Aircraft hangars and paint shops need a self-propelled work platform that carries people, tools and parts along a fuselage for inspection, masking and sanding. It has to come up to the skin and follow it sideways, lengthwise or turning on the spot, also in small corrections with the deck raised. The skin often curves in over the deck. The two long sides and one end work against the aircraft, so whatever touches there must be soft and must stop the machine before a hard part arrives. People board from the ground at the other end.

It works indoors on a hangar floor, without fumes or a trailing cable, and leaves the hall before spraying starts. Silicone spoils paint, so none may be used. If the supply fails, the people must still come down.

The maker builds to order, about 12 a year, each for one customer's hangar. It is a builder of special ground equipment with cutting, forming, welding, machining, painting and assembly. Its suppliers cover castings, forgings, mouldings, gears, hydraulics, electronics and surface treatment.

| Item | Target or limit |
|---|---|
| Rated load | 1000 kg, also on any quarter of the floor, such as a strip along one side |
| Floor height | 800 mm or less lowered, 7 m or more raised |
| Time to full height | 150 s or less |
| Clear floor | at least 1.8 x 4.8 m |
| Overall size | at most 7.2 x 2.9 m |
| Mass, empty | at most 8.5 t |
| Travel, deck lowered | at least 2.5 km/h |
| Hangar floor | falls to 2 %, up to 10 mm out of plane under the machine |
| Duty | 25 full lifts on a charge, one every 20 min |
| Emergency lowering | 10 min or less |
| Charging | 400 V, 16 A, five-pole IEC 60309-2 |
| Standard | EN 280 |

---

**A long deck on a low machine**

The hard combination is a floor that starts under 800 mm, ends above 7 m and takes a tonne near its edge. A scissor is the obvious lift. With pins 290 above the ground and 255 under the floor, it must rise 6.46 m. Two pairs of 3.8 m arms then stand at 58 degrees, and their supports under the deck have drawn in to 2.0 m. A third pair restores 3.1 m, but adds a layer of arms under the lowered deck and more pins whose play sways it.

I use three telescopic booms instead. Two outer ones rise from the boarding end, and a wider one rises the other way between them. Feet and heads stay 3.8 m apart lengthwise at every height. Two booms would leave the deck to roll on their torsion; four would need their loads shared out. Three heads make three supports.

One moving section per boom would need its pins about 4.8 m apart, so the chassis would grow by a metre just to reach 7 m. Two moving sections with 2300 mm strokes reach 8 m. There a boom is √(3.80² + 7.46²) = 8.37 m long, which uses 4.57 of the 4.60 m.

**Starting a boom that lies almost flat**

Stowed, a boom stands at 2.3 degrees, so extending it lifts nothing. Cylinders at the feet set the angles. They push on levers 520 long, set 28 degrees off the boom, from anchors low in the well. That gives a 425 mm arm when stowed.

The worst load is the strip along one side. I estimate the deck at 950 kg. Half of everything, 9.6 kN, rests on the outer heads. The load's 746 mm offset, over their 860 mm spacing, adds 8.5 kN to one of them, which makes 13.3 kN. With about 10 kN m from the boom's own weight, the cylinder needs (13.3 x 3.8 + 10.3) / 0.425 = 143 kN. On a 90 bore that is 225 bar, under the 250 bar relief but over the 200 bar continuous rating. The opposite outer boom is then pulled up, so the cylinders are double-acting, with holding valves for both directions.

The same 61 kN m puts a nominal 123 MPa into the outer base section (495 cm³). Where the lever's push enters the shell, I estimate that 5 mm would see up to 270 MPa, still to be tested, so the booms are S355. That would leave 1.3 to yield where a boom carrying people needs 1.5, so the outer base sections are 6 mm: 270 x 5/6 = 225 MPa, for some 50 kg more. The pads inside them are 1 mm thinner. The 1.58 that this leaves rests on my estimate, so the strain there must be measured before release. It also leaves out forcing: 10 kN along the deck, where the head pins stop the machine, add up to 75 kN m at full height. Even if the holding valves cap the whole at their 300 bar, or 88 kN m, that is 325 MPa and a factor of 1.1. With the 100 bore that the check below asks for, 300 bar would allow 109 kN m, which is past yield. So that limit must fall with height, to about 0.4 kN at the top for a factor of 1.5. If the pins can't resolve so little, the sections must be thicker. Fatigue at the welds has to be worked out.

Each section is two channels of 5 mm, or 6 in the outer base sections, laser-cut, folded and butt-welded along the neutral line. The corners are chamfered, and acetal pads run on the chamfers, so their loads pass edgewise into back and sides and don't bend a flat wall. Steel carriers take the mouth pads' drag. The grease is a silicone-free PTFE type, held in pockets in the pads.

Each stage has its own bought 63/50 cylinder, good for 46 kN at 150 bar. I estimate a need of 42 kN when greased; dry, the stage would stall. Oil enters through the hollow rods, so no hose has to follow a moving section.

Seen from the side, the angles and lengths of two opposed booms are one more drive than the deck has freedoms, so they can force each other. The head pins are therefore load cells on two axes. They stop movement at 1100 kg on the deck, or at 10 kN of forcing along it.

**Moving in any direction**

Four swivelling drive wheels would also do it, but they must turn on the spot before each change of direction, and they need four steering drives. Mecanum wheels correct at once. Each has nine rollers at 45 degrees, whose ground contact just covers the 40 degree pitch, so the next roller takes over without a drop.

Laden at 8 t, I allow 3 % rolling resistance and 2 % slope: 3.9 kN, or 280 N m a wheel. An 11 N m servo motor through 100:1 at 90 % gives 990 N m. At 3000 rpm the 575 mm wheel runs at 3.25 km/h. Six M16 bolts at 65 kN carry 6 x 65 x 0.15 x 0.095 = 5.6 kN m by friction, against a peak of 2.97.

The side discs are sand-cast A356. Machining nine skewed lugs and the ribs from solid would waste most of the block, and each of the four patterns, inner and outer for either hand, serves 24 castings a year. The roller cores are turned aluminium with a polyurethane rubber tread, cured on and turned true. Two tapered bearings sit at the roller's ends, right beside the lugs, which keeps bending in the 20 mm axle low.

**Chassis and deck**

Low-volume steelwork decides the chassis: laser-cut and folded plate, sawn tube, welds. Tabs set the cheeks and anchor lugs in the well floor. The pivot bores are cut in line after welding, because weld distortion would spoil bores made earlier. Shims take up the width error of the welded forks. Two 140 x 70 x 10 cross beams lead the foot moments into the girders.

The deck is a frame of 80 mm high tubes under 5 mm aluminium plates with grit tape. Rail posts stand on spigots whose tenons pass through the edge beam and are welded to both walls, so the two walls share the bending.

A wide rim runs along the right side and the far end. Its edge stands at least 380 mm outside the corner guards, so a skin that leans in by up to about 15 degrees meets the rim first. On the left side, switching edges lie about 50 mm ahead of the bumpers' screws and the guards' steel. The top and knee rails of the three working sides carry foam with switching edges too, whose faces stand 65 mm ahead of the rails. Bare rails would lie only about 70 mm behind the guards' faces on the left, and a skin that bulges in between the guards could reach steel first. Raised travel is held to 0.15 m/s, which leaves about 0.33 s to stop.

**Power, leads and coming down**

A full lift takes 56 litres: 43 for the telescopes and 13 for the feet. At 28 l/min that is 120 s. Lowering takes 26 litres, another 56 s. Together they are 15 % of a 20 minute cycle. The pump motor is rated S3 15 %, but that normally means 90 s in every 10 minutes, which a lift of 120 s at a stretch overruns.

The machine works from its battery, without exhaust or a trailing cable. Twenty-four lead-acid cells hold 23 kWh, of which I use 18. At about 0.6 kWh up and down, 25 lifts take 15. The cells stand in the middle bays, walled off from the switchgear and ventilated by their own fans.

Leads and hoses lie on the well's floor, under ducts where the boom tails swing. Where a lead has to cross a telescope stage, a spring reel pays it out.

For an emergency, a small pump on the standby battery moves the 26 litres at 3.5 l/min in about 7.5 minutes. With no power at all there is a hand pump, at some 580 double strokes.

**Building and servicing it**

The chassis is welded, bored and painted, then gets its wheels. The booms are nested on the bench, lowered into the well and pinned, and the foot cylinders follow. Batteries, panels and power unit drop into the side bays from above. The deck frame goes on last, before its floor, rails and padding. For service, four captive struts hold the booms with the floor at 3.2 m.

**Check against the brief**

- Load: in the middle of the deck, the foot cylinders meet it by calculation, with about 105 bar in the outer ones against 200. With a quarter across either end they stay under 150. The telescopes aren't shown to meet it: 42 of 46 kN is an estimate. Their need must be worked out with 14.9 kN on the centre head, from a load across the boarding end, and their friction, and so their margin, is to be tested; if it is too small, they need a larger bore. On a side strip, not met as a continuous rating: 225 bar stowed and about 207 at full height, against 200. It relies on the 250 bar short-time rating, and the cylinders must be proved for it. The two outer ones need a 100 bore: 143 kN then takes 182 bar, to be measured under the finished deck. A lift takes 3 s longer and an emergency lowering half a minute, and the room beside the booms has to be worked out.
- Floor height: met, about 700 mm to 8.0 m.
- Lift time: 120 s calculated; to be tested under load.
- Clear floor: met, 2.0 x 5.46 m between the rails; the corner posts take a little at each corner.
- Overall size: met, 6.48 x 2.62 m over steps, rim and switching edges.
- Mass: about 7 t estimated; to be weighed.
- Travel: met, 3.25 km/h.
- Hangar floor: the slope is met on drive torque. The wheels have no springs, so 10 mm out of plane would have to be taken by frame twist and treads, which isn't shown. If the frame is too stiff, a wheel lifts and two others carry nearly all the weight. Its twist must be worked out, then tested; failing that, one end needs a pivoting axle.
- Duty: the battery meets it by calculation, with about 3 kWh left for travel and controls. The pump motor doesn't on the usual 10 minute rating; its warming over a 120 s lift is to be tested. With the lowering it runs for about 180 s, so it must be a larger one, rated S3 40 %; whether that fits between the valve levers and the door must be checked.
- Emergency lowering: about 7.5 min calculated; to be tested. By hand it takes far longer.
- Charging: met, 9 A drawn through the specified inlet.
- EN 280: rails 1100 mm high, overload stop, props and emergency lowering are in place; conformity to be tested.
- Soft contact: missed in three cases. Rising under a skin that curves in, the deck can meet it with the tops of its guards and rails, where no switching edge lies; edges on foam there must stop the lift. With the deck lowered the machine can travel at 0.9 m/s, too fast to stop within 50 mm. The chassis sides are bare steel without switching edges, and on the left they stand only about 25 mm behind the deck's. With the deck raised, the stopping distance is to be tested. At the boarding end the steps stand about 220 mm ahead of the switching edge and the grab handles up to 20 mm, so that end must never lead toward an aircraft. The bumpers' foam and switching edges must also cover the chassis' sides and far end, which makes the machine 2.66 m wide, without barring the doors to the pendant and the hand pump. On the chassis' far end the lashing lugs reach 98 mm out, so the padding there must be about 150 mm deep to keep 50 ahead of them. Scanners that watch from the floor to the tops of the guards must slow the lowered machine to 0.15 m/s before anything comes within reach, and stop it when the steps lead toward something.
- Silicone: met for the materials named in the design, none of which is silicone. The six soft caps over the bumper screws are TPE, as silicone ones would sit on the sides that face the paint, and the drip tray is sealed with polyurethane. For bought units it isn't shown: their orders must still demand it, greases and seals included, with the suppliers' written confirmation.

Two more weak spots remain. The pads depend on regular greasing. With the load at full height the centre of mass is about 3 m up. The half track is 0.95 m, but a roller's ground contact wanders up to 86 mm inward, which leaves 0.87 m. So the machine tips at about 16 degrees, or 14 with the load along one side, and belongs on hangar floors only.

**Still too hard for an aircraft**

The model that follows doesn't yet have the padding round the chassis, the edges on top of guards and rails, the scanners, the 100 bore of the outer cylinders, the forcing limit that falls with height or the larger pump motor. The first five hold up its release; the pump motor holds up only the promise of 25 lifts.

design.py (build123d, millimetres) builds the pieces and their assembly, and ends with product, the parts list, where each made piece names the folder of its shop programs. Its other words: bodies: what moves as one, the first standing still; joins: how the copies of a body hold; joints: a tree, each at 0 in the pose drawn; stops: copies that meet at the end of a range; loops: pins that close a linkage; couples: gears, screws, belts and cables; followers: pushed along until they touch; rolls: how it runs on the floor; cables: drawn only; order: each copy with the way it comes from, and how far; show: about six seconds of the product at work; along: threaded on before the wire is fixed; carries: the load of its use; yearly: how many are made in a year; spec: the ratings, loads, sizes and flows of such a product; drives: what moves each axis; tools: tool points with their payload. Part 1 of 6:

FILE: design.py
"""Omnidirectional work platform: four mecanum wheels, three hydraulic telescopic booms and a railed deck.

x lies across the machine, y along it (gate end at -y), z up. Pieces of the chassis are drawn about the chassis'
origin for its +x side or +y end, those of a boom with z along it, those of a wheel with z along its axis, outward.
"""
import math

from build123d import *


def sin(degrees):
    return math.sin(math.radians(degrees))


def cos(degrees):
    return math.cos(math.radians(degrees))


def tan(degrees):
    return math.tan(math.radians(degrees))


def ring(radius, count, start=0):
    return [(radius * cos(start + k * 360 / count), radius * sin(start + k * 360 / count)) for k in range(count)]


def grid(xs, ys):
    return [(x, y) for x in xs for y in ys]


def both(*values):
    return [side * v for v in values for side in (-1, 1)]


X, Y, Z = Vector(1, 0, 0), Vector(0, 1, 0), Vector(0, 0, 1)
HERE, HALF_TURN, OVER, ALOFT = Location(), Rot(0, 0, 180), Rot(180, 0, 0), 900 * Z
PITCH = {3: 0.5, 4: 0.7, 5: 0.8, 6: 1, 8: 1.25, 10: 1.5, 12: 1.75, 16: 2, 20: 2.5}  # ISO 261
CLEAR = {3: 3.4, 4: 4.5, 5: 5.5, 6: 6.6, 8: 9, 10: 11, 12: 13.5, 16: 17.5, 20: 22}  # ISO 273
WASHERS = {8: (8.4, 16, 1.6), 16: (17, 30, 3)}  # ISO 7089
SOFT_PRESS = 0.6  # a soft cap is so much larger than its hole
TOOLING_D = 6.6  # holes that hold a plate on the mill

# ---------------------------------------------------------------- sizes: wheels
WHEEL_R, WHEEL_X, WHEEL_Y = 287.5, 952.5, 2525
ROLLERS, ROLLER_AT, ROLLER_SKEW, ROLLER_HALF, TREAD_END_R = 9, 235.5, 45, 132, 35.3
TREAD_T = (10, 20)  # at a roller's ends and in its middle
ROLLER_BORE, AXLE_D, AXLE_PLAY, AXLE_THREAD, AXLE_SEAT, AXLE_TIP, AXLE_SOCKET = 24, 20, 0.02, 16, 8, 20, 10
AXLE_CONE = 0.3 * (AXLE_D - AXLE_THREAD)  # an axle's shoulder and its seat are cones of 118 degrees, which centre it
BEARING_D, BEARING_T, BEARING_C, BEARING_RACE, BEARING_SHIM = 42, 15, 12, (32, 38), 1  # ISO 355, 32004
LUG_FACE, LUG_T, LUG_HIGH, LUG_IN, NOTCH_HALF = 135, 28, 27, 28, 16
DISC_R, DISC_IN, DISC_OUT, DRAFT = 277, 125, 142.5, 3
DISH_R, DISH_BACK, DISH_FLOOR, RIBS, RIB_T, RIB_R = 222, 55, 77, 6, 12, 236
BOLT_R, BOSS_D, BOSS_TOP, BOLT_SEAT, BOLT_POCKET = 95, 46, 134, 99, 32
CORE_D, CORE_BORE, CORE_FOOT, CORE_WALL, PILOT_D, PILOT_H, PILOT_PLAY, LAND_TOP = 290, 236, -120.5, 20, 100, 6, 0.05, -117.5
DOWEL_D, DOWEL_L, DOWEL_DEEP, DOWEL_AT = 10, 24, 13, (131.5, 0)  # ISO 2338: one clocks each disc on the core
DISC_PLAY = 0.15  # between core and discs, the spigots take up what a dowel's distance scatters
DRIVE_PIN_D, DRIVE_PIN_L, DRIVE_PIN_DEEP, DRIVE_PINS = 16, 40, 22, ring(BOLT_R, 2, 90)  # ISO 2338: they key the core to the gearbox
DRIVE_PIN_HOLE = 16.5  # the pilot alone centres the core, so the pins have room in it and any wheel goes on any gearbox
WHEEL_BOLTS, DISH_SCREWS, CORE_TOOLING, RING_SCREWS = ring(BOLT_R, RIBS), ring(70, 3, 30), ring(70, 3, 90), ring(DOWEL_AT[0], 6, 30)
GEAR_SPIGOT, GEAR_BOLTS, GEAR_FLANGE_T, GEAR_BACK, GEAR_RATIO = 230, ring(135, 8, 22.5), 16, -200, 100
MOTOR_SCREWS, MOTOR_FLANGE_T, MOTOR_BACK, BRAKE_BACK, ENCODER_BACK = ring(100, 4, 45), 14, -470, -540, -580
MOTOR_SHAFT_D, MOTOR_SHAFT_PLAY = 28, 0.03  # IEC 60072: the keyed shaft, j6, slides into the gearbox's hollow input, F7

# ---------------------------------------------------------------- sizes: chassis
HALF_W, HALF_L, BELLY, TOP = 1095, 2925, 70, 600
FLOOR_T, WALL_T, SKIN_T, FENDER_T, LUG_PLATE = 8, 10, 3, 4, 20
FLOOR_Z, END_IN, SKIN_IN = BELLY + FLOOR_T, HALF_L - FLOOR_T, HALF_W - SKIN_T
WELL_X, WELL_Y, BOX_X, END_X, ARCH_R = 575, 2215, 790, 800, 296
CROWN_X, EDGE_Z, FASCIA_Z, CAP_W = 880, 555, 508, 60
POST_W, POST_YS, SEAM = 160, both(625, 2135), 4
POST_SCREWS, FLANGE_UP, FLANGE_W, FLANGE_T = (-50, 0, 50), 55, 30, 6
BAY_Y = (POST_YS[1] + POST_YS[3]) / 2
LONG_BAY, SHORT_BAY = POST_YS[3] - POST_YS[1] - POST_W, 2 * POST_YS[1] - POST_W
SILL_Z, SILL_H, LOCK_Z, LEDGE_Z, LEDGE_H, DOOR_T, DOOR_INSET = 505, 80, 483, 140, 40, 2, 65
LOUVRE, LOUVRES = (300, 18, 6), grid(both(350), (165, 205))
FENDER = [(HALF_W - FENDER_T, WELL_Y), (HALF_W - FENDER_T, 2792), (1018, END_IN), (END_X, END_IN)]
FENDER_LOW, FENDER_TIP = 450, 395
HATCH, HATCH_Y = (840, 380), 2590
RECESS_X, RECESS_Z, RECESS_DEEP = (-595, 95), (200, 520), 37
STEP_X, STEP_CHEEK_T, STEP_LOW, STEP_ZS, STEP_OUT, STEP_LIP, KICK_OUT = (115, END_X), 6, 100, (300, 530), 145, 70, 115
INLET_AT, TOW_AT, PORT_D, PORT_SCREWS = (-690, 180), (440, 168), 70, both(47)
POCKET_D, POCKET_T, POCKET_L, INLET_DROP, INLET_SEAT_T, PORT_COVER_D = 100, 4, 110, 13, 8, 116  # the inlet lies low in its pocket, so that a coupler's open lid goes in over it
SHROUD_D, SHROUD_L, INLET_NECK_D, INLET_NECK, INLET_BACK = 56, 37, 60, 78, 40  # IEC 60309-2, 16 A, five poles
ROD_X, ROD_D, ROD_TOP, GRIP_H, REST_X, REST_H, EYE_AT, EYE_THREAD = 850, 20, 885, 85, 760, 15, (520, 2330), 20
BUFFER_STROKE, BUFFER_THREAD, BUFFER_PITCH, BUFFER_L, REST_BRACKET_T = 200, 36, 1.5, 320, 15
BRACKET_Z = TOP - SKIN_T - REST_BRACKET_T
ANTENNA_AT, ANTENNA_H, ANTENNA_PIVOT, ANTENNA_FOLD = (855, -260), 292, 19, 90
INLET_COVER_X, INLET_COVER_SCREWS, STEP_SCREWS = (-END_X, -600), grid((-760,), (100, 575)), grid((470, 580), (335,))
TYPE_AT, TYPE_PLATE, TYPE_SCREWS, DOOR_STOP_Y, DOOR_STOP_Z = (-445, 355), (170, 160), grid(both(72), both(67)), 55, 410
LASH_OUT, LASH_IN, LASH_R, LASH_HOLE = 50, 125, 48, 40
TAB_L, TAB_H, TAB_PLAY = 60, 6, 0.4  # tabs and slots set the pivot plates on the floor for welding
CABLE_Z, FLOOR_RUN, SLOT_Y, SLOT, WALL_SLOT_X, WALL_SLOT_L = 125, 90, 1090, (560, 64), 440, 220  # cable ways
LINK_Y, PUMP_LINK_Y, DUCT, DUCT_Y = 580, 690, (220, 36), (1480, 2015)
HORN_AT, ISOLATOR_AT, EARTH_AT, FITTING_HOLE = (0, 480), (-700, 480), (160, 150), 50  # in the end plates
STOP_Z, STOP_DEEP, STOP_LEAD_Y = 545, 70, 2800  # stop buttons on two opposite corners, clear of the deck's rim
CROSS_SECTION, CROSS_Z, CHEEK_NOSE, TRIM_T = (140, 70, 10), 141, 135, 2
FAN_W, FAN_T, FAN_D, FAN_SCREWS = 119, 38, 114, grid(both(52.4), both(52.4))
BAY_FANS, BATTERY_FAN, AIR_INLET_D, AIR_INLET_Y = grid(both(2125), (400,)), (0, 505), 70, 570

# ---------------------------------------------------------------- sizes: booms
FOOT_Y, FOOT_Z, HEAD_Y, HEAD_DROP, OUTER_X = 1915, 290, 1885, 170, 430
DECK_Z, BEAM_H, TREAD_PLATE = 4120, 80, 5
FLOOR_LOW, FLOOR_NOW, FLOOR_HIGH = 700, DECK_Z + BEAM_H + TREAD_PLATE, 8000
OUTER_W, CENTRE_W, BOOM_H, BOOM_CHAMFER = 215, 335, 320, 36
SHELL_T, SHELL_R, COLLAR_T, NEST, WIPER_T = 5, 10, 6, 17.5, 8
OUTER_BASE_T = 6  # where one lever can take the whole side load; the pads inside are as much thinner
ANCHOR_S, TAIL_T = 70, 25
TAIL_CUT, TAIL_EAR = -20, 108  # back and belly of a base section end short of its sides, to swing clear of the cable duct
STARTS, MOUTHS, COLLARS = (-100, 265, 435), (3420, 3540, 3865), (200, 100)  # along the closed boom, from the foot pin
CLOSED, STROKE = FOOT_Y + HEAD_Y, 2300
FIRST_OUT = {"centre": 560, "left": 185, "right": 695}
PAD_W, PAD_L, PAD_T, SHIM_T, PAD_BACK, PAD_PEG, PAD_PEGS, PAD_SCREW = 36, 200, 18, 1.5, 5, 20, (30, 170), 75
PEG_H, PEG_PLAY, PAD_SEAT, PAD_SCREWS = 6, 0.3, 9.5, (PAD_PEGS[0], PAD_SCREW)
CARRIER_T, MOUTH_PEGS = 8, (52.5, 112.5, 172.5)
# The pads run in silicone-free PTFE boom grease: their tracks are coated with it, and pockets in their faces hold a store
GREASE_D, GREASE_DEEP, GREASE_POCKETS = 16, 2, grid((20, 110), (-7,)) + grid((50, 180), (7,))
RAM_V, RAM_D, RAM_BORE, RAM_ROD, RAM_FLANGE_T, RAM_SCREWS, RAM_PORTS = 45, 75, 63, 50, 20, grid(both(48), both(28)), both(45)
RAM_PORT_HOLE, RAM_PASSAGE, ROD_SEAT_T, ROD_SHOULDER_D, ROD_FLOAT, ROD_SPRINGS, ROD_SPRING_H = 34, 83, 14.5, 25, 3, 3, 3.5
SHOE_W, SHOE_T, SHOE_PLAY, SHOE_SCREWS, HANGER_BACK = 50, 20, 0.25, grid((0,), both(15)), 70
GROMMET_D, DECK_CABLE_AT, RAM_LEADS, REEL_MOUTHS, REEL_SCREWS = 20, (100, 58), [(-50, 38), (0, 115)], (16, 100), grid(both(18), (-80,))
REEL_W, LEAD_THREAD, LEAD_PITCH, SOCKET_IN, SOCKET_OUT = 76, 20, 1.5, 15, 36  # sockets and glands EN 60423
RAM_BLOCK, SENSOR_V, SENSOR_SCREWS, PLUG_H = (120, 70, 60), 75, both(32), 36
PIN_D, EYE_PIN_D, PIN_PLAY, PIN_OUT, KEEPER_T, KEEPER_BITE, KEEPER, KEEPER_SCREWS = 60, 40, 0.09, 18, 8, 7, (80, 34), both(22)  # the chrome takes 0.04 of the play
BUSH_PRESS = 0.06
BUSH_D, BUSH_L, BUSH_FLANGE, END_PLAY, FOOT_BOSS_D, HEAD_TUBE_D, TUBE_OUT = 70, 50, 5, 0.5, 110, 90, 10  # ISO 4379 bushes
DOUBLER_T, LEVER_T, LEVER_GAP, LEVER_R, LEVER_ANGLE, LEVER_TIP = 12, 20, 56, 520, 28, 55
DOUBLER_H, DOUBLER_TAPER, DOUBLER_NOSE, LEVER_WEB_L = 200, (390, 600), 60, 310  # a doubler runs out in a taper
LEVER_OUT = DOUBLER_T + 2 * LEVER_T + LEVER_GAP
LONG_BOSS, SHORT_BOSS, FIT_GAP = LEVER_OUT + 20, 60, 0.2
SHIM_PACK = 2.5  # picked from 0 to 5 at each end of a pivot, to take up what the welded fork is out
LUG_GAP = BUSH_FLANGE + END_PLAY
LEVER_EYE = (LEVER_R * cos(LEVER_ANGLE), LEVER_R * sin(LEVER_ANGLE))
# Each boom: its pieces' family and width, the end that it stands at, its x there, and the sides that have levers.
BOOMS = {"centre": ("Centre", CENTRE_W, HERE, 0, (-1, 1)), "left": ("Outer", OUTER_W, HALF_TURN, OUTER_X, (-1,)), "right": ("Outer", OUTER_W, HALF_TURN, -OUTER_X, (1,))}

# ---------------------------------------------------------------- sizes: foot cylinders, from the anchor pin
# The anchors lie low in the well, so that one outer cylinder can start the stowed deck with the rated load along its side
ANCHOR_Y, ANCHOR_Z, ANCHOR_T, ANCHOR_R, ANCHOR_GAP = 670, 190, 25, 46, LEVER_GAP + 2 * END_PLAY
BARREL_ROOM, CHEEK_TABS, ANCHOR_TAB = 30, (ANCHOR_Y - 80, FOOT_Y), ANCHOR_Y + 110
ANCHOR_NOSE = [(ANCHOR_Y + ANCHOR_R, ANCHOR_Z - BARREL_ROOM, 20), (ANCHOR_Y + ANCHOR_R, ANCHOR_Z + 52, 45), (ANCHOR_Y - 55, ANCHOR_Z + 52, 45),
               (ANCHOR_Y - CHEEK_NOSE, CROSS_Z + 50), (ANCHOR_Y - CHEEK_NOSE, FLOOR_Z)]  # cheek and lugs end on the cross beam
ANCHOR_WEB_H, ANCHOR_WEBS = 80, ((ANCHOR_Y - 65, FLOOR_Z + 35), (ANCHOR_Y + 215, FLOOR_Z))  # the hoses pass under the first web
BORE_D, BARREL_D, PISTON_ROD_D, FOOT_CLOSED, FOOT_STROKE = 90, 105, 45, 870, 535
EYE_D, EYE_W, EYE_FLAT, EYE_BUSH_D = 90, 55, 36, 44
CAP_Z, BARREL_Z, CAP_SPIGOT, CAP_NOSE_D, CAP_TOP, PISTON_L = 58, 74, 10, 76, 97, 48
# The cap's seam is a V of 60 degrees, welded right through onto the cap's spigot, 15 clear of the port boss
ROOT_D, ROOT_W = BORE_D + 2, 3
SEAM_BEVEL = (BARREL_D - ROOT_D) / 2 * tan(30)
GLAND_Z = CAP_TOP + PISTON_L + FOOT_STROKE
BARREL_END, GLAND_END, GLAND_THREAD, GLAND_PITCH = GLAND_Z + 57, GLAND_Z + 71, 95, 2
ROD_THREAD, ROD_PITCH, PISTON_WEB, PORT_ZS, PORT_H, PORT_THREAD, PORT_PEG = 24, 2, 25, (CAP_TOP + 9, GLAND_Z - 9), 20, 16, 12

# ---------------------------------------------------------------- sizes: maintenance props
# A prop lies on the well's floor beside each cheek. Swung up past the upright it stands on its heel, and the boom's lever is lowered onto it.
PROP_AT, PROP_L, PROP_T, PROP_GAP, PROP_EYE_R, PROP_NOSE_R, PROP_LEAN, PROPPED_ANGLE = (1520, 140), 315, 25, 27, 40, 25, 10, 35
PROP_HEEL, PROP_LUG_YS = (55, FLOOR_Z + 10 - PROP_AT[1], 10), (PROP_AT[0] - 90, PROP_AT[0] + 120)
PROP_NOSE = (PROP_L * sin(PROP_LEAN), PROP_L * cos(PROP_LEAN))
PROP_SWING = 90 + PROP_LEAN + math.degrees(math.asin((PROP_AT[1] - FLOOR_Z - PROP_NOSE_R) / PROP_L))
PROP_SEAT = Vector(FOOT_Y - PROP_AT[0] - PROP_NOSE[0], PROP_AT[1] + PROP_NOSE[1] - FOOT_Z).rotate(Axis.Z, -PROPPED_ANGLE)  # on the lever

# ---------------------------------------------------------------- sizes: deck, from the middle of its underside
RAIL_X, RAIL_Y, EDGE_W, HEAD_BEAM_W, STRINGER_W, RIB_W = 1020, 2750, 80, 160, 80, 40
FRAME_X, FRAME_Y = RAIL_X + EDGE_W / 2, RAIL_Y + EDGE_W / 2
INNER_X, INNER_Y = FRAME_X - EDGE_W, FRAME_Y - EDGE_W
STRINGER_XS, RIB_YS, LUG_RIB_YS, FLOOR_SEAM, DECK_UNIT_X = (0, *both(600)), [0, *both(800, 2400)], both(50), 800, 400
TUBE, TUBE_T, TIE_ZS, TIE_H = 40, 2, (240, 960), 130
SPIGOT, SPIGOT_H, SPIGOT_SCREW, WELD_ROOM = (30, 35), 150, 70, 6  # a post has 3 of play each way along its panel, and ends over the spigot's weld
SPIGOT_R, TENON_D, TENON_PLAY, TENON_L = 2, 35, 0.2, BEAM_H + 6  # a spigot's round tenon passes through its beam and is welded to both walls
HARNESS_AT, HARNESS_D, HARNESS_THREAD, HARNESS_DEEP = grid((4 - RAIL_X,), both(700, 2080)), 38, 12, 22  # EN 280: an anchorage of 3 kN for each person
TAPE_W, TAPE_T, TAPE_XS, TAPE_LS = 150, 1, both(100, 300, 500, 700, 900), (1590, 1860)  # the floor's screws lie between the lanes
RAIL_TOP, KNEE_Z, TOE_Z, TOE_T = BEAM_H + TREAD_PLATE + TAPE_T + 1100, 720, (90, 290), 2  # EN 280
SIDE_PANEL, PANEL_PITCH, END_HALF, FRONT_PANEL, GATE_W = 1030, 1040, 860, 970, 740
FRONT_X, GATE_X = FRONT_PANEL / 2 - END_HALF, END_HALF - GATE_W / 2
CORNER_W, CORNER_BACK, FIN_W, FIN_Z, FIN_T, FOAM_T = 50, 125, 145, (150, RAIL_TOP, 1365), 4, 25
FIN_BACK = 41  # the steel fin ends inside its foam, as far behind the switching edge's face as a bumper's screws
HANDLE_D, HANDLE_L, HANDLE_OUT, HANDLE_R, HANDLE_Z = 25, 600, 90, 50, 400
SIGN_X, LATCH_AT, LATCH_SWING, LATCH_H, LATCH_T, GATE_SWING, HINGE_ZS, HINGE_OFF = (370, 590), (815, 1120), 35, 24, 8, 90, (400, 1000), 12
LATCH_PLATE_T, LATCH_SHOULDER, HOOK_PLAY = 15, 10, 3
BUMPER, BUMPER_Z, STRIP_T, FRONT_BUMPER_END = (55, 90), 60, 10, 260
PLANK, ARM, RIM_PAD, RIM_START = (180, 45), 30, (245, 75), -2750
RIM_Y = FRAME_Y + 2 * PLANK[0] + RIM_PAD[0]
SIDE_ARM_YS, END_ARM_XS = (0, *both(900, 1700, 2680)), both(330, 950)
STRAP_T, STRAP_SCREWS, ARM_SCREWS = 4, both(20), (55, 105)
STRAP_HOLES = grid((RAIL_X,), STRAP_SCREWS) + [(FRAME_X + out, 0) for out in ARM_SCREWS]
MOUNTING_PLATE_Y, LINE_BRACKET_YS, UNDER_PLATE_Z = 460, (-235, -2480, -2620), 8
SIDE_EDGE_L, FRONT_EDGE_L, EDGE_UP, CORNER_BUMPER_L = (RIM_Y + FRAME_Y + BUMPER[0]) / 3, FRAME_X + FRONT_BUMPER_END, 15, 305
SIDE_BUMPER_L, FRONT_BUMPER_L = SIDE_EDGE_L - CORNER_BUMPER_L / 3, FRONT_EDGE_L - CORNER_BUMPER_L
BUMPER_HOLES = {"Corner bumper": 135, "Side bumper": 1000, "Front bumper": 455}
BUMPER_GRIP, BUMPER_WELL = 8, 18  # a bumper's screw lies at the bottom of a well, 51 behind the switching edge's face
SIDE_PAD_L, END_PAD_L = (RIM_Y - RIM_START) / 2, 2 * FRAME_X + PLANK[0]
RAIL_PAD, RAIL_PAD_ZS, SIDE_RAIL_L = (55, 50), (KNEE_Z, RAIL_TOP - TUBE + 25), 4 * PANEL_PITCH + SIDE_PANEL  # on knee and top rails

# ---------------------------------------------------------------- sizes: the bays' contents
CELL, CELL_ROWS, TRAY_X, TRAY_T, POLE = (198, 155, 340), 6, 862, 4, 45  # IEC 60254-2, 8 PzS 480
TRAY_W, TRAY_L, TRAY_H = 2 * CELL[0] + 14, CELL_ROWS * CELL[1] + 2, 330
HOOK_X, HOOK_Z, HOOK_D, HOOK_EAR = 168, 405, 36, 42
PANEL_X, PANEL_T, PANEL_L, PANEL_TOP, PANEL_FOOT, PANEL_SCREWS = 655, 6, 1300, 495, 760, grid((725,), (-620, 0, 620))
PANEL_SLOT = (SLOT[0], 56)
UNIT_Z, UNIT_H, UNIT_SCREWS = 345, 230, both(128)
BOARD, BOARD_T, BOARD_HOLES, SPACER_H = (120, 80), 1.6, grid(both(54), both(34)), 12
BOARD_PLUGS = {"supply": (-42, -31), "coils": (10, -31), "inputs": (10, 31)}
VALVE_BOX, VALVE_BOX_Y, BOX_WALL, BOX_LID_H, BOARD_XS, BOARD_SEAT = (400, UNIT_H, 100), -415, 4, 10, (-124, 0, 124), 10
BOX_SCREWS, LID_SCREWS = grid(both(188), UNIT_SCREWS), grid(both(188), both(103))
BOARD_BOSSES = [(at + x, y) for at in BOARD_XS for x, y in BOARD_HOLES]
# Each lead of a board: its header, how far along that it starts, and its gland's wall (1 is the upper) and height over the panel.
BOARD_LEADS = {"supply": ("supply", 0, 1, 80), "inputs": ("inputs", 0, 1, 52), "bank": ("coils", -16, -1, 64), "boom": ("coils", 18, -1, 64)}
DRIP_X, DRIP_L, DRIP_T, DRIP_H = (655, 1075), 1330, 3, 28
DRIP_Z = FLOOR_Z + DRIP_T
TANK_AT, PUMP_AT, VALVES_AT, RESCUE_PUMP_AT, HAND_PUMP_AT = (865, -1720), (950, -915), (735, -SLOT_Y), (975, -1350), (1028, -1240)
TANK_FEET, PUMP_FEET, VALVE_FEET, RESCUE_PUMP_FEET = grid(both(150), both(285)), grid(both(100), both(110)), grid((0,), both(295)), grid(both(55), (0,))
HAND_PUMP, HAND_PUMP_FEET, CHECK_THREAD, CHECK_L = (60, 60, 120), grid((0,), both(45)), 22, 65
TANK, FOOT_T, VALVE_PORTS = (380, 520, 370), 8, [(k - 6.5) * 36 for k in range(14)]

# ---------------------------------------------------------------- materials and finishes
S355, S235, DC01 = "structural steel S355", "mild steel S235", "steel DC01"
ALLOY, STAINLESS, IRON = "alloy steel 42CrMo4", "stainless steel 304", "ductile iron"
AL_BAR, AL_CAST, AL_SHEET, AL_PROFILE = "aluminium 6061-T6", "aluminium A356", "aluminium 5052-H32", "aluminium 6063-T6"
ORANGE, GREY, BLACK, SLATE, SILVER, RED = "#fa9005 paint", "#625f5d paint", "#2a2b2d paint", "#4a4849 paint", "#b9bbbd paint", "#d23a12 paint"
ZINC, PADDING = "zinc steel", "#1d1c1e plastic"
PIECES = {}


def title(function):
    return function.__name__.removeprefix("make_").replace("_", " ").capitalize()


def made(material, finish, **more):
    """Lists the piece that a make_ function builds as one that the shop makes."""
    def enter(function):
        PIECES[title(function)] = {"folder": function.__name__.removeprefix("make_"), "material": material, "finish": finish, **more}
        return function
    return enter


def bought(name, finish, grams, **more):
    """Lists it as a bought unit, or as a part of one."""
    def enter(function):
        PIECES[title(function)] = {"bought": name, "finish": finish, "grams": grams, **more}
        return function
    return enter


def thread(d, start, end, male=False, pitch=None):
    return {"male": male, "d": d, "pitch": pitch or PITCH[d], "from": list(start), "to": list(end)}


# ---------------------------------------------------------------- features that many pieces share
LOW, HIGH = (Align.CENTER, Align.CENTER, Align.MIN), (Align.CENTER, Align.CENTER, Align.MAX)


def facing(point, normal, x_dir=None):
    """A place whose z points along the normal: a hole's mouth, or the seat of a screw's head."""
    return Location(Plane(origin=point, x_dir=x_dir, z_dir=normal))


def holes(d, points):
    with Locations(*points):
        Circle(d / 2, mode=Mode.SUBTRACT)


def patch(xs, ys, radius=0, mode=Mode.ADD):
    with Locations((sum(xs) / 2, sum(ys) / 2)):
        size = abs(xs[1] - xs[0]), abs(ys[1] - ys[0])
        RectangleRounded(*size, radius, mode=mode) if radius else Rectangle(*size, mode=mode)


def block(xs, ys, zs, mode=Mode.ADD):
    with Locations((sum(xs) / 2, sum(ys) / 2, sum(zs) / 2)):
        Box(abs(xs[1] - xs[0]), abs(ys[1] - ys[0]), abs(zs[1] - zs[0]), mode=mode)


def round_bar(d, zs, points=((0, 0),), mode=Mode.ADD):
    with Locations(*[(x, y, min(zs)) for x, y in points]):
        Cylinder(d / 2, abs(zs[1] - zs[0]), align=LOW, mode=mode)


def bore(d, zs, points=((0, 0),)):
    round_bar(d, zs, points, Mode.SUBTRACT)


def stud(d, length, places):
    with Locations(*places):
        Cylinder(d / 2, length, align=LOW)


def drill(d, depth, places, point=False):
    with Locations(*places):
        Cylinder(d / 2, depth, align=HIGH, mode=Mode.SUBTRACT)
    if point:
        with Locations(*[place * Pos(0, 0, -depth) for place in places]):
            Cone(0, d / 2, 0.3 * d, align=HIGH, mode=Mode.SUBTRACT)


def tap_blind(d, depth, places):
    drill(d, depth, places)
    drill(d - PITCH[d], depth + 3 * PITCH[d], places, point=True)


def dowel_hole(place):
    drill(DOWEL_D, DOWEL_DEEP, [place])
    drill(DOWEL_D - 0.3, DOWEL_DEEP + 1, [place], point=True)


def spin(profile):
    """Revolves a list of (diameter, z) about z."""
    with BuildSketch(Plane.XZ, mode=Mode.PRIVATE) as half:
        Polygon(*[(d / 2, z) for d, z in profile], align=None)
    revolve(half.sketch, Axis.Z)


def turned(profile):
    with BuildPart() as part:
        spin(profile)
    return part.part


def sleeve_profile(outside, inside, z0, z1, edge=1):
    return [(inside + 2 * edge, z0), (outside - 2 * edge, z0), (outside, z0 + edge), (outside, z1 - edge), (outside - 2 * edge, z1), (inside + 2 * edge, z1), (inside, z1 - edge), (inside, z0 + edge)]


def washer(outside, inside, z0, z1):
    return turned([(inside, z0), (outside, z0), (outside, z1), (inside, z1)])


def rounded_outline(corners):
    """A face through corners (x, y) or (x, y, radius)."""
    with BuildSketch(mode=Mode.PRIVATE) as face:
        Polygon(*[c[:2] for c in corners], align=None)
        for x, y, radius in (c for c in corners if len(c) > 2):
            fillet(face.vertices().sort_by_distance((x, y, 0))[0], radius)
    return face.sketch


def belt_outline(circles):
    """The face that a belt round circles (x, y, radius) shuts in, counter-clockwise. Radius 0 is a corner."""
    spans = []
    for (x0, y0, r0), (x1, y1, r1) in zip(circles, circles[1:] + circles[:1]):
        out = math.degrees(math.atan2(y1 - y0, x1 - x0) - math.acos((r0 - r1) / math.hypot(x1 - x0, y1 - y0)))
        spans.append((Vector(x0 + r0 * cos(out), y0 + r0 * sin(out)), Vector(x1 + r1 * cos(out), y1 + r1 * sin(out))))
    with BuildSketch(mode=Mode.PRIVATE) as face:
        with BuildLine():
            for (a, b), (c, _) in zip(spans, spans[1:] + spans[:1]):
                Line(a, b)
                if (c - b).length > 1e-6:
                    TangentArc(b, c, tangent=b - a)
        make_face()
    return face.sketch


def sheet_section(path, t, radius):
    """The section of a folded sheet: one face follows the path, and the metal lies on its left."""
    points = [Vector(*p) for p in path]
    lefts = [Z.cross((b - a).normalized()) for a, b in zip(points, points[1:])]
    near, far = [], []
    for point, before, after in zip(points, lefts[:1] + lefts, lefts + lefts[-1:]):
        other, turn = point + (before + after) * (t / (1 + before.dot(after))), before.cross(after).Z
        radii = ((), ()) if abs(turn) < 1e-9 else ((radius + t,), (radius,)) if turn > 0 else ((radius,), (radius + t,))
        near.append((point.X, point.Y, *radii[0]))
        far.append((other.X, other.Y, *radii[1]))
    return rounded_outline(near + far[::-1])


def fold(plane, path, t, radius, span):
    """A folded sheet whose section lies in the plane, over a span along the plane's normal."""
    extrude(plane.offset(span[0]) * sheet_section(path, t, radius), span[1] - span[0], dir=plane.z_dir)


def box_tube(w, h, wall, zs):
    """EN 10219 hollow section along z."""
    with BuildSketch(Plane.XY.offset(zs[0]), mode=Mode.PRIVATE) as section:
        RectangleRounded(w, h, 2 * wall)
        RectangleRounded(w - 2 * wall, h - 2 * wall, wall, mode=Mode.SUBTRACT)
    extrude(section.sketch, zs[1] - zs[0])


def plain_tube(w, h, wall, length):
    with BuildPart() as part:
        box_tube(w, h, wall, (0, length))
    return part.part


def plain_plate(xs, ys, t, radius=0, d=0, points=()):
    with BuildPart() as part:
        with BuildSketch():
            patch(xs, ys, radius)
            if points:
                holes(d, points)
        extrude(amount=t)
    return part.part


def hexagon(flats, zs, mode=Mode.ADD):
    with BuildSketch(Plane.XY.offset(zs[0]), mode=Mode.PRIVATE) as face:
        RegularPolygon(flats / 2, 6, major_radius=False)
    extrude(face.sketch, zs[1] - zs[0], mode=mode)


# ---------------------------------------------------------------- standard fasteners
def shank(d, length):
    return [(0, -length), (d - 1.2, -length), (d, 0.6 - length)]


def make_cap_screw(d, length):
    head, key = {3: (5.5, 2.5), 4: (7, 3), 5: (8.5, 4), 6: (10, 5), 8: (13, 6), 10: (16, 8), 12: (18, 10), 16: (24, 14), 20: (30, 17)}[d]  # ISO 4762
    with BuildPart() as part:
        spin([*shank(d, length), (d, 0), (head, 0), (head, 0.9 * d), (head - 0.2 * d, d), (0, d)])
        hexagon(key, (0.45 * d, d), Mode.SUBTRACT)
    return part.part


def make_button_screw(d, length):
    head, key = {5: (9.5, 3), 6: (10.5, 4), 8: (14, 5)}[d]  # ISO 7380
    with BuildPart() as part:
        spin([*shank(d, length), (d, 0), (head, 0), (head, 0.08 * d), (0.85 * head, 0.28 * d), (0.42 * head, 0.55 * d), (0, 0.55 * d)])
        hexagon(key, (0.22 * d, d), Mode.SUBTRACT)
    return part.part


def make_sunk_screw(d, length):
    with BuildPart() as part:  # ISO 10642
        spin([*shank(d, length), (d, -0.62 * d), (2.24 * d, 0), (0, 0)])
        hexagon(4, (-0.44 * d, 0), Mode.SUBTRACT)
    return part.part


def make_nut(d):
    flats, high = {10: (16, 8.4), 12: (18, 10.8), 24: (36, 21.5)}[d]  # ISO 4032
    with BuildPart() as part:
        hexagon(flats, (0, high))
        bore(d, (0, high))
    return part.part


def make_washer(d):
    inside, outside, t = WASHERS[d]
    return washer(outside, inside, 0, t)


def dowel(d, length):
    return turned([(0, 0), (0.8 * d, 0), (d, 0.1 * d), (d, length - 0.1 * d), (0.8 * d, length), (0, length)])


def plain_washer(d):
    PIECES[f"Washer M{d}"] = {"bought": f"ISO7089 M{d}"}
    return f"Washer M{d}"


def screw(kind, d, length):
    name = f"{kind} screw M{d}x{length}"
    PIECES[name] = {"bought": f"{dict(Cap='ISO4762', Button='ISO7380', Sunk='ISO10642')[kind]} M{d}x{length}"}
    return name


def nut(d, pitch=None):
    PIECES[f"Nut M{d}"] = {"bought": f"ISO4032 M{d}" + (f"x{pitch}" if pitch else "")}
    return f"Nut M{d}"


# ---------------------------------------------------------------- chassis: where its screws sit
BAYS = [(-BAY_Y, LONG_BAY), (0, SHORT_BAY), (BAY_Y, LONG_BAY)]
LEDGE_SCREWS = [facing((HALF_W, y + step, LEDGE_Z), X) for y in POST_YS for step in POST_SCREWS]
SLOPE = Vector(CROWN_X - HALF_W, 0, TOP - EDGE_Z).normalized()
FLANGE_PLACE = facing(Vector(HALF_W, 0, EDGE_Z) + SLOPE * FLANGE_UP, Y.cross(SLOPE), Y)
HATCH_SCREWS = grid((0, *both(HATCH[0] / 2 + 18)), [HATCH_Y + y for y in both(HATCH[1] / 2 + 18)])
TRAY_SCREWS = grid([TRAY_X + x for x in both(130)], both(TRAY_L / 2 + 34))
POWER_UNITS = {"Pump motor": (PUMP_AT, PUMP_FEET), "Oil tank": (TANK_AT, TANK_FEET), "Rescue pump": (RESCUE_PUMP_AT, RESCUE_PUMP_FEET), "Hand pump": (HAND_PUMP_AT, HAND_PUMP_FEET), "Valve bank": (VALVES_AT, VALVE_FEET)}
HYDRAULIC_SCREWS = [(at[0] + x, at[1] + y) for at, feet in POWER_UNITS.values() for x, y in feet]


def cover_screws(length, y=0):
    ends = [y + end for end in both(length / 2 - DOOR_INSET)]
    return [facing((WELL_X + WALL_T + CAP_W / 2, at, TOP), Z) for at in (y, *ends)]


def fascia_screws(length, y=0):
    return [facing((HALF_W, y + end, FASCIA_Z + 17), X) for end in both(length / 2 - DOOR_INSET)]


def door_screws(length, y=0):
    """The first is the lock's."""
    return [facing((SKIN_IN + DOOR_T, y + end, z), X) for z in (LOCK_Z, LEDGE_Z) for end in both(length / 2 - DOOR_INSET)]


def keeper_holes(at, pin, toward):
    """The two screws of a pin keeper that lies from the pin's axis toward an angle."""
    out = pin / 2 - KEEPER_BITE + KEEPER[1] / 2 + 3
    return [(at[0] + out * cos(toward) - side * sin(toward), at[1] + out * sin(toward) + side * cos(toward)) for side in KEEPER_SCREWS]


# ---------------------------------------------------------------- chassis: the weldment
def lever_x(width):
    return width / 2 + DOUBLER_T + LEVER_T + LEVER_GAP / 2


def cheek_x(width):
    """From a boom's middle to the near face of its cheek."""
    return width / 2 + LEVER_OUT + LUG_GAP


def trestle_xs(width, x, side):
    """The middles of a cheek and of its far and near anchor lug."""
    return [x + side * out for out in (cheek_x(width) + LUG_PLATE / 2, *[lever_x(width) + step for step in both((ANCHOR_GAP + ANCHOR_T) / 2)])]


@made(S355, ORANGE)
def make_well_floor():
    with BuildPart() as part:
        with BuildSketch():
            patch(both(WELL_X), both(WELL_Y))
            holes(30, grid((0,), both(900, 2100)))  # drains
            for _, width, turn, x, levers in BOOMS.values():
                for side in levers:
                    cheek, *lugs = trestle_xs(width, x, side)
                    for t, spots in ((LUG_PLATE, grid((cheek,), CHEEK_TABS)), (ANCHOR_T, grid(lugs, (ANCHOR_TAB,)))):
                        with Locations(*[turn * Pos(*spot) for spot in spots]):
                            Rectangle(t + TAB_PLAY, TAB_L + TAB_PLAY, mode=Mode.SUBTRACT)
        extrude(amount=FLOOR_T)
    return part.part


def side_floor(tapped):
    with BuildPart() as part:
        with BuildSketch():
            patch((WELL_X, SKIN_IN), both(WELL_Y))
            holes(8, [*TRAY_SCREWS, *[(x, BAY_Y + y) for x, y in PANEL_SCREWS], *tapped])
            holes(AIR_INLET_D, grid((TRAY_X,), both(AIR_INLET_Y)))  # fresh air for the battery
        extrude(amount=FLOOR_T)
    return part.part


@made(S355, ORANGE)
def make_left_floor():
    return side_floor([(x, y - BAY_Y) for x, y in PANEL_SCREWS])


@made(S355, ORANGE)
def make_right_floor():
    return side_floor(HYDRAULIC_SCREWS)


@made(S355, ORANGE)
def make_end_floor():
    return plain_plate(both(BOX_X), (WELL_Y + WALL_T, END_IN), FLOOR_T, d=30, points=[(0, WHEEL_Y)])


@made(S235, ORANGE)
def make_cable_duct():
    """Holds cables and hoses down in their lanes, and shields them from a boom's swinging tail."""
    half, high = DUCT[0] / 2, DUCT[1]
    with BuildPart() as part:
        fold(Plane.XZ, [(half, 0), (half, high), (-half, high), (-half, 0)], SKIN_T, 4, (-DUCT_Y[1], -DUCT_Y[0]))
    return part.part


@made(S355, ORANGE)
def make_girder():
    with BuildPart() as part:
        with BuildSketch(Plane.YZ.offset(WELL_X)):
            patch(both(WELL_Y), (FLOOR_Z, TOP - SKIN_T))
            with Locations(*grid(both(SLOT_Y), (CABLE_Z,))):
                SlotOverall(*SLOT, mode=Mode.SUBTRACT)
            holes(PIN_D + 20, grid(both(FOOT_Y), (FOOT_Z,)))  # the foot pins go in through these
            holes(EYE_PIN_D + 10, grid(both(ANCHOR_Y), (ANCHOR_Z,)))  # for the line-boring bar
            holes(SLOT[1], grid(both(LINK_Y, PUMP_LINK_Y), (CABLE_Z,)))
            holes(FAN_D, [*BAY_FANS, BATTERY_FAN])  # the bays' air leaves through these
            holes(4, [(y + u, z + v) for y, z in (*BAY_FANS, BATTERY_FAN) for u, v in FAN_SCREWS])
        extrude(amount=WALL_T)
    return part.part


@made(S355, ORANGE)
def make_girder_cap():
    with BuildPart() as part:
        block((WELL_X + WALL_T, WELL_X + WALL_T + CAP_W), both(WELL_Y), (TOP - SKIN_T - WALL_T, TOP - SKIN_T))
        drill(8, 20, [place for y, length in BAYS for place in cover_screws(length, y)])
    return part.part


@made(S355, ORANGE)
def make_cross_wall():
    with BuildPart() as part:
        with BuildSketch(Plane.XZ.offset(-WELL_Y)):
            patch(both(FENDER[0][0]), (BELLY, TOP - WALL_T))
            with Locations(*grid(both(WALL_SLOT_X), (CABLE_Z,))):
                SlotOverall(WALL_SLOT_L, SLOT[1], mode=Mode.SUBTRACT)
        extrude(amount=-WALL_T)
    return part.part


@made(S355, ORANGE)
def make_bulkhead():
    """Walls the battery's gas off from the switchgear: nothing passes through it."""
    inner, under = WELL_X + WALL_T, TOP - SKIN_T
    with BuildPart() as part:
        with BuildSketch(Plane.XZ):
            add(rounded_outline([(inner, FLOOR_Z), (SKIN_IN, FLOOR_Z), (SKIN_IN, EDGE_Z - SKIN_T, 5), (CROWN_X - 2, under), (inner, under)]))
            patch((inner, inner + CAP_W), (under - WALL_T, under), mode=Mode.SUBTRACT)
            for z, h in ((SILL_Z, SILL_H), (LEDGE_Z, LEDGE_H)):
                patch((SKIN_IN - WALL_T, SKIN_IN), [z + edge for edge in both((h + TAB_PLAY) / 2)], mode=Mode.SUBTRACT)
        extrude(amount=FLOOR_T / 2, both=True)
        with Locations(FLANGE_PLACE):
            Box(POST_W, FLANGE_W + TAB_PLAY, SKIN_T + FLANGE_T, align=HIGH, mode=Mode.SUBTRACT)
    return part.part


@made(S235, ORANGE)
def make_post_flange():
    """Welded to a bulkhead or a cross wall, it takes the three screws in a post's slope."""
    return plain_plate(both(POST_W / 2), both(FLANGE_W / 2), FLANGE_T, 0, 6, grid(POST_SCREWS, (0,)))


WHEEL_PLATE_TOOLING = grid(both(230), (-170, 230))


@made(S355, ORANGE)
def make_wheel_plate():
    with BuildPart() as part:  # about the wheel's axis, x toward the end plate
        with BuildSketch():
            patch((WELL_Y + WALL_T - WHEEL_Y, END_IN - WHEEL_Y), (FLOOR_Z - WHEEL_R, TOP - WALL_T - WHEEL_R))
            holes(GEAR_SPIGOT, [(0, 0)])
            holes(CLEAR[16], GEAR_BOLTS)
            holes(TOOLING_D, WHEEL_PLATE_TOOLING)
            holes(GROMMET_D, [(STOP_LEAD_Y - WHEEL_Y, STOP_Z - WHEEL_R)])
        extrude(amount=LUG_PLATE)
    return part.part


@made(S355, ORANGE)
def make_end_top():
    right = [FENDER[0], (*FENDER[1], 6), (*FENDER[2], 6)]
    with BuildPart() as part:
        with BuildSketch(Plane.XY.offset(TOP - WALL_T)):
            add(rounded_outline(right + [(-x, *rest) for x, *rest in right[::-1]]))
            patch(both(HATCH[0] / 2), [HATCH_Y + y for y in both(HATCH[1] / 2)], 40, Mode.SUBTRACT)
            holes(8, HATCH_SCREWS)
            holes(CLEAR[EYE_THREAD], grid(both(EYE_AT[0]), EYE_AT[1:]))
        extrude(amount=WALL_T)
    return part.part


@made(S355, ORANGE)
def make_eye_pad():
    """Leads a lifting eye's pull into the cross wall."""
    return plain_plate(both(50), (WELL_Y + WALL_T, EYE_AT[1] + 45), LUG_PLATE, 0, EYE_THREAD, [(0, EYE_AT[1])])


@made(S355, ORANGE)
def make_lashing_lug():
    """Stands on the end floor and reaches through the end plate, so that the stowed machine can be chained down or towed."""
    z, nose = TOW_AT[1], HALF_L + LASH_OUT + LASH_R
    with BuildPart() as part:
        with BuildSketch():
            add(rounded_outline([(END_IN - LASH_IN, FLOOR_Z), (END_IN, FLOOR_Z), (END_IN, z - LASH_R), (nose, z - LASH_R, 40), (nose, z + LASH_R, 40), (END_IN - 30, z + LASH_R)]))
            holes(LASH_HOLE, [(HALF_L + LASH_OUT, z)])
        extrude(amount=LUG_PLATE)
    return part.part


def lug_slots(xs):
    with Locations(*grid(xs, TOW_AT[1:])):
        Rectangle(LUG_PLATE + TAB_PLAY, 2 * LASH_R + TAB_PLAY, mode=Mode.SUBTRACT)


@made(S355, ORANGE)
def make_front_plate():
    with BuildPart() as part:
        with BuildSketch(Plane.XZ.offset(END_IN)):
            patch(both(END_X), (BELLY, TOP))
            patch(RECESS_X, RECESS_Z, 4, Mode.SUBTRACT)
            holes(POCKET_D, [INLET_AT])
            holes(6, [EARTH_AT])
            holes(8, INLET_COVER_SCREWS + STEP_SCREWS)
            lug_slots(TOW_AT[:1])
        extrude(amount=FLOOR_T)
    return part.part


@made(S235, ORANGE)
def make_inlet_pocket():
    return washer(POCKET_D + 2 * POCKET_T, POCKET_D, 0, POCKET_L)


@made(S235, ORANGE)
def make_inlet_seat():
    with BuildPart() as part:  # y points down
        with BuildSketch():
            Circle(POCKET_D / 2 + POCKET_T + 8)
            holes(INLET_NECK_D + 4, [(0, INLET_DROP)])
            holes(6, grid(PORT_SCREWS, (INLET_DROP,)))
        extrude(amount=INLET_SEAT_T)
    return part.part

@made(S355, ORANGE)
def make_rear_plate():
    with BuildPart() as part:
        with BuildSketch(Plane.XZ.offset(-HALF_L)):
            patch(both(END_X), (BELLY, TOP))
            holes(FITTING_HOLE, [HORN_AT, ISOLATOR_AT])
            lug_slots(both(TOW_AT[0]))
            holes(6, [(x + side, z) for x, z in (HORN_AT, ISOLATOR_AT) for side in PORT_SCREWS])
        extrude(amount=FLOOR_T)
    return part.part


BEVEL_ENDS = [Vector(-x, y, STOP_Z) for x, y in FENDER[1:3]]
BEVEL_WAY = (BEVEL_ENDS[1] - BEVEL_ENDS[0]).normalized()
STOP_PLACE = facing((BEVEL_ENDS[0] + BEVEL_ENDS[1]) / 2, Z.cross(BEVEL_WAY), BEVEL_WAY) * Pos(0, 0, FENDER_T)
BEVEL = Plane(STOP_PLACE)
FENDER_SCREWS = [facing((HALF_W, 2730, 560), X), facing((830, END_IN + FENDER_T, 435), Y), facing((-BEVEL.origin.X, BEVEL.origin.Y, 480), (-BEVEL.z_dir.X, BEVEL.z_dir.Y, 0))]  # they blank the threads for an optional corner scanner


def fender(side):
    with BuildPart() as part:
        fold(Plane.XY, FENDER[::-1], FENDER_T, 6, (BELLY, TOP))
        with BuildSketch(Plane.YZ.offset(FENDER[2][0] - 30)):
            with Locations((WHEEL_Y, WHEEL_R)):
                Circle(ARCH_R)
            patch((WHEEL_Y - ARCH_R, HALF_L), (0, WHEEL_R))
            patch((WHEEL_Y, HALF_L), (0, FENDER_LOW))
        extrude(amount=200, mode=Mode.SUBTRACT)
        with BuildSketch(Plane.XZ.offset(-HALF_L)):
            Polygon((END_X, 0), (FENDER[2][0] - 30, 0), (FENDER[2][0] - 30, FENDER_LOW), (END_X, FENDER_TIP), align=None)
        extrude(amount=20, mode=Mode.SUBTRACT)
        if side < 0:
            mirror(about=Plane.YZ, mode=Mode.REPLACE)
            drill(PORT_D, FENDER_T, [STOP_PLACE])
        drill(6, FENDER_T, FENDER_SCREWS if side > 0 else [STOP_PLACE * Pos(x, 0) for x in PORT_SCREWS])
    return part.part


@made(S235, ORANGE)
def make_right_fender():
    return fender(1)


@made(S235, ORANGE)
def make_left_fender():
    return fender(-1)


def shoulder(low, length):
    """The skin of a side box: up the side from low, over the slope and across the top."""
    fold(Plane.XZ, [(HALF_W, low), (HALF_W, EDGE_Z), (CROWN_X, TOP), (WELL_X, TOP)], SKIN_T, 4, both(length / 2))


def door_stop_place(way):
    """On a post, with x toward the door."""
    return facing((HALF_W, way * DOOR_STOP_Y, DOOR_STOP_Z), X, way * Y)


END_POST_FITTINGS = [(ROD_X, BUFFER_THREAD + 1), (REST_X, CLEAR[10])]


def post(doors, fittings=()):
    with BuildPart() as part:
        shoulder(BELLY, POST_W)
        drill(CLEAR[8], 10, [Pos(0, -POST_YS[0]) * place for place in LEDGE_SCREWS[:3]])
        drill(CLEAR[6], 10, [door_stop_place(way) for way in doors] + [FLANGE_PLACE * Pos(y, 0) for y in POST_SCREWS])
        for x, d in fittings:
            drill(d, 10, [Pos(x, 0, TOP)])
    return part.part


@made(S235, ORANGE)
def make_middle_post():
    return post((-1, 1))


@made(S235, ORANGE)
def make_end_post():
    return post((-1,), END_POST_FITTINGS)


@made(S235, ORANGE)
def make_opposite_end_post():
    return post((1,), END_POST_FITTINGS)


@made(S235, ORANGE)
def make_door_stop():
    """Screwed behind a post, it backs a door's edge."""
    return plain_plate((-15, 45), both(20), BRACKET_T, 3, 6, [(0, 0)])


@made(S355, ORANGE)
def make_sill():
    with BuildPart() as part:
        block((SKIN_IN - WALL_T, SKIN_IN), both(WELL_Y), (SILL_Z - SILL_H / 2, SILL_Z + SILL_H / 2))
        drill(8, 20, [place for y, length in BAYS for place in door_screws(length, y)[:2] + fascia_screws(length, y)])
    return part.part


@made(S355, ORANGE)
def make_door_ledge():
    with BuildPart() as part:
        block((SKIN_IN - WALL_T, SKIN_IN), both(WELL_Y - 12), (LEDGE_Z - LEDGE_H / 2, LEDGE_Z + LEDGE_H / 2))
        drill(8, 20, LEDGE_SCREWS + [place for y, length in BAYS for place in door_screws(length, y)[2:]])
    return part.part


def tabs(ys):
    for y in ys:
        patch([y + end for end in both(TAB_L / 2)], (FLOOR_Z - TAB_H, FLOOR_Z))


@made(S355, ORANGE)
def make_cheek():
    """Carries a foot pin and an anchor pin, so that the cylinder's push stays in one plate. Its edge passes under the barrel."""
    with BuildPart() as part:
        with BuildSketch():
            add(rounded_outline([(WELL_Y, FLOOR_Z), (WELL_Y, FOOT_Z + 80), (1200, FOOT_Z + 80, 300), *ANCHOR_NOSE]))
            holes(PIN_D, [(FOOT_Y, FOOT_Z)])
            holes(EYE_PIN_D, [(ANCHOR_Y, ANCHOR_Z), PROP_AT])
            holes(10, keeper_holes((FOOT_Y, FOOT_Z), PIN_D, -90) + keeper_holes((ANCHOR_Y, ANCHOR_Z), EYE_PIN_D, -90) + keeper_holes(PROP_AT, EYE_PIN_D, 90))
            tabs(CHEEK_TABS)
        extrude(amount=LUG_PLATE)
    return part.part


@made(S355, ORANGE)
def make_anchor_lug():
    end = ANCHOR_Y + 280
    with BuildPart() as part:
        with BuildSketch():
            add(rounded_outline([(end, FLOOR_Z), (end, ANCHOR_Z - BARREL_ROOM, 10), *ANCHOR_NOSE]))
            holes(EYE_PIN_D, [(ANCHOR_Y, ANCHOR_Z)])
            tabs([ANCHOR_TAB])
        extrude(amount=ANCHOR_T)
    return part.part


@made(S355, ORANGE)
def make_anchor_web():
    """Two of these tie a pair of anchor lugs into one trestle."""
    return plain_plate((0, ANCHOR_WEB_H), both(ANCHOR_GAP / 2), DOUBLER_T)


@made(S355, RED)
def make_service_strut():
    """The captive maintenance prop of EN 280, drawn standing. The four hold the floor at 3200."""
    with BuildPart() as part:
        with BuildSketch():
            add(belt_outline([(0, 0, PROP_EYE_R), (*PROP_NOSE, PROP_NOSE_R)]))
            add(belt_outline([(0, 0, PROP_EYE_R - 5), PROP_HEEL]))
            holes(EYE_PIN_D, [(0, 0)])
            holes(PROP_T, [(PROP_NOSE[0] / 2, PROP_NOSE[1] / 2)])  # for a hook, which lifts it from outside the well
        extrude(amount=PROP_T)
    return part.part


@made(S355, ORANGE)
def make_strut_lug():
    (start, end), top = PROP_LUG_YS, PROP_AT[1] + PROP_EYE_R + 5
    with BuildPart() as part:
        with BuildSketch():
            add(rounded_outline([(start, FLOOR_Z), (end, FLOOR_Z), (end, top, 5), (start + 45, top, 30)]))
            holes(EYE_PIN_D, [PROP_AT])
        extrude(amount=LUG_PLATE)
    return part.part


@made(S355, ORANGE)
def make_strut_web():
    """Ties a strut's lug to its cheek."""
    return plain_plate(both(PROP_GAP / 2), (FLOOR_Z, PROP_AT[1] + PROP_EYE_R), DOUBLER_T)


@made(S355, ORANGE)
def make_cross_beam():
    """Leads the booms' foot moments from the cheeks' noses into the girders, over the cables and under the stowed booms."""
    return plain_tube(*CROSS_SECTION, 2 * WELL_X)


@made(S355, ORANGE, threads=[thread(BUFFER_THREAD, (ROD_X, 0, REST_BRACKET_T), (ROD_X, 0, 0), pitch=BUFFER_PITCH)])
def make_rest_bracket():
    with BuildPart() as part:  # backs the skin under a deck rest and a buffer
        with BuildSketch():
            patch((WELL_X + WALL_T + CAP_W, CROWN_X - 3), both(POST_W / 2))
            holes(BUFFER_THREAD, [(ROD_X, 0)])
            holes(CLEAR[10], [(REST_X, 0)])
        extrude(amount=REST_BRACKET_T)
    return part.part


@made(S355, ORANGE)
def make_foot_lug():
    with BuildPart() as part:
        with BuildSketch():
            add(rounded_outline([(FOOT_Y - 110, FLOOR_Z), (FOOT_Y + 110, FLOOR_Z), (FOOT_Y + 110, FOOT_Z + 80, 30), (FOOT_Y - 110, FOOT_Z + 80, 30)]))
            holes(PIN_D, [(FOOT_Y, FOOT_Z)])
        extrude(amount=LUG_PLATE)
    return part.part


TYPE_PLACE = facing((TYPE_AT[0], RECESS_DEEP - END_IN, TYPE_AT[1]), -Y, X)


@made(S235, ORANGE)
def make_recess_pan():
    back = RECESS_DEEP - END_IN
    with BuildPart() as part:
        fold(Plane.YZ, [(-END_IN, RECESS_Z[1]), (back, RECESS_Z[1]), (back, RECESS_Z[0] + RECESS_DEEP), (-END_IN, RECESS_Z[0])], SKIN_T, 4, RECESS_X)
        drill(5, SKIN_T, [TYPE_PLACE * Pos(*at) for at in TYPE_SCREWS])
    return part.part


@made(S235, ORANGE)
def make_recess_end():
    return plain_plate((-END_IN, RECESS_DEEP - END_IN + 10), (RECESS_Z[0] - 10, RECESS_Z[1] + 10), SKIN_T)


STEP_SPAN = (STEP_X[0] + STEP_CHEEK_T, STEP_X[1] - STEP_CHEEK_T)


@made(S235, ORANGE)
def make_step_cheek():
    low, high = STEP_ZS
    edge = [(0, STEP_LOW), (KICK_OUT + 5, STEP_LOW, 5), (STEP_OUT + 5, STEP_LOW + 30, 5), (STEP_OUT + 5, low + 3, 5), (95, low + 25, 5), (95, high - 115, 5), (STEP_OUT + 3, high - STEP_LIP, 5), (STEP_OUT + 3, high + 3, 5), (98, high + 15, 5), (74, TOP, 5), (0, TOP)]
    with BuildPart() as part:
        with BuildSketch():
            add(rounded_outline([(-HALF_L - out, *rest) for out, *rest in edge]))
        extrude(amount=STEP_CHEEK_T)
    return part.part


@made(S235, ORANGE)
def make_step_tread():
    front, xs = -HALF_L - STEP_OUT, [sum(STEP_X) / 2 + (k - 8.5) * 35 for k in range(18)]
    with BuildPart() as part:
        fold(Plane.YZ, [(-HALF_L, 0), (front, 0), (front, -STEP_LIP)], SKIN_T, 4, STEP_SPAN)
        drill(14, SKIN_T, [Pos(x, front + back) for x, back in grid(xs, (26, 60))] + [facing((x - shift, front, z), -Y) for x in xs for shift, z in ((0, -25), (17.5, -50))])  # grip holes
    return part.part


@made(S235, ORANGE)
def make_step_hood():
    with BuildPart() as part:
        fold(Plane.YZ, [(-HALF_L, TOP), (-HALF_L - 70, TOP), (-HALF_L - 92, STEP_ZS[1] + 1)], SKIN_T, 4, STEP_SPAN)
    return part.part


@made(S235, ORANGE)
def make_kick_plate():
    with BuildPart() as part:
        with BuildSketch(Plane.XZ.offset(HALF_L + KICK_OUT)):
            patch(STEP_SPAN, (STEP_LOW, STEP_ZS[0] - SKIN_T))
            holes(PORT_D, [TOW_AT])
            holes(6, [(TOW_AT[0] + x, TOW_AT[1]) for x in PORT_SCREWS])
        extrude(amount=-STEP_CHEEK_T)
    return part.part


# ---------------------------------------------------------------- chassis: covers and fittings
def top_cover(length, antenna=False):
    with BuildPart() as part:
        shoulder(FASCIA_Z, length - 2 * SEAM)
        drill(CLEAR[8], 10, cover_screws(length) + fascia_screws(length))
        if antenna:
            with BuildSketch(Plane.XY.offset(TOP)):
                with Locations(ANTENNA_AT):
                    Circle(CLEAR[12] / 2)
                with Locations((ANTENNA_AT[0] - 115, ANTENNA_AT[1])):
                    SlotOverall(180, 30)
            extrude(amount=-SKIN_T, mode=Mode.SUBTRACT)
    return part.part


@made(S235, ORANGE)
def make_bay_cover():
    return top_cover(LONG_BAY)


@made(S235, ORANGE)
def make_battery_cover():
    return top_cover(SHORT_BAY)


@made(S235, ORANGE)
def make_antenna_cover():
    return top_cover(SHORT_BAY, antenna=True)


DOOR_ZS = (BELLY + 2, FASCIA_Z - SEAM)
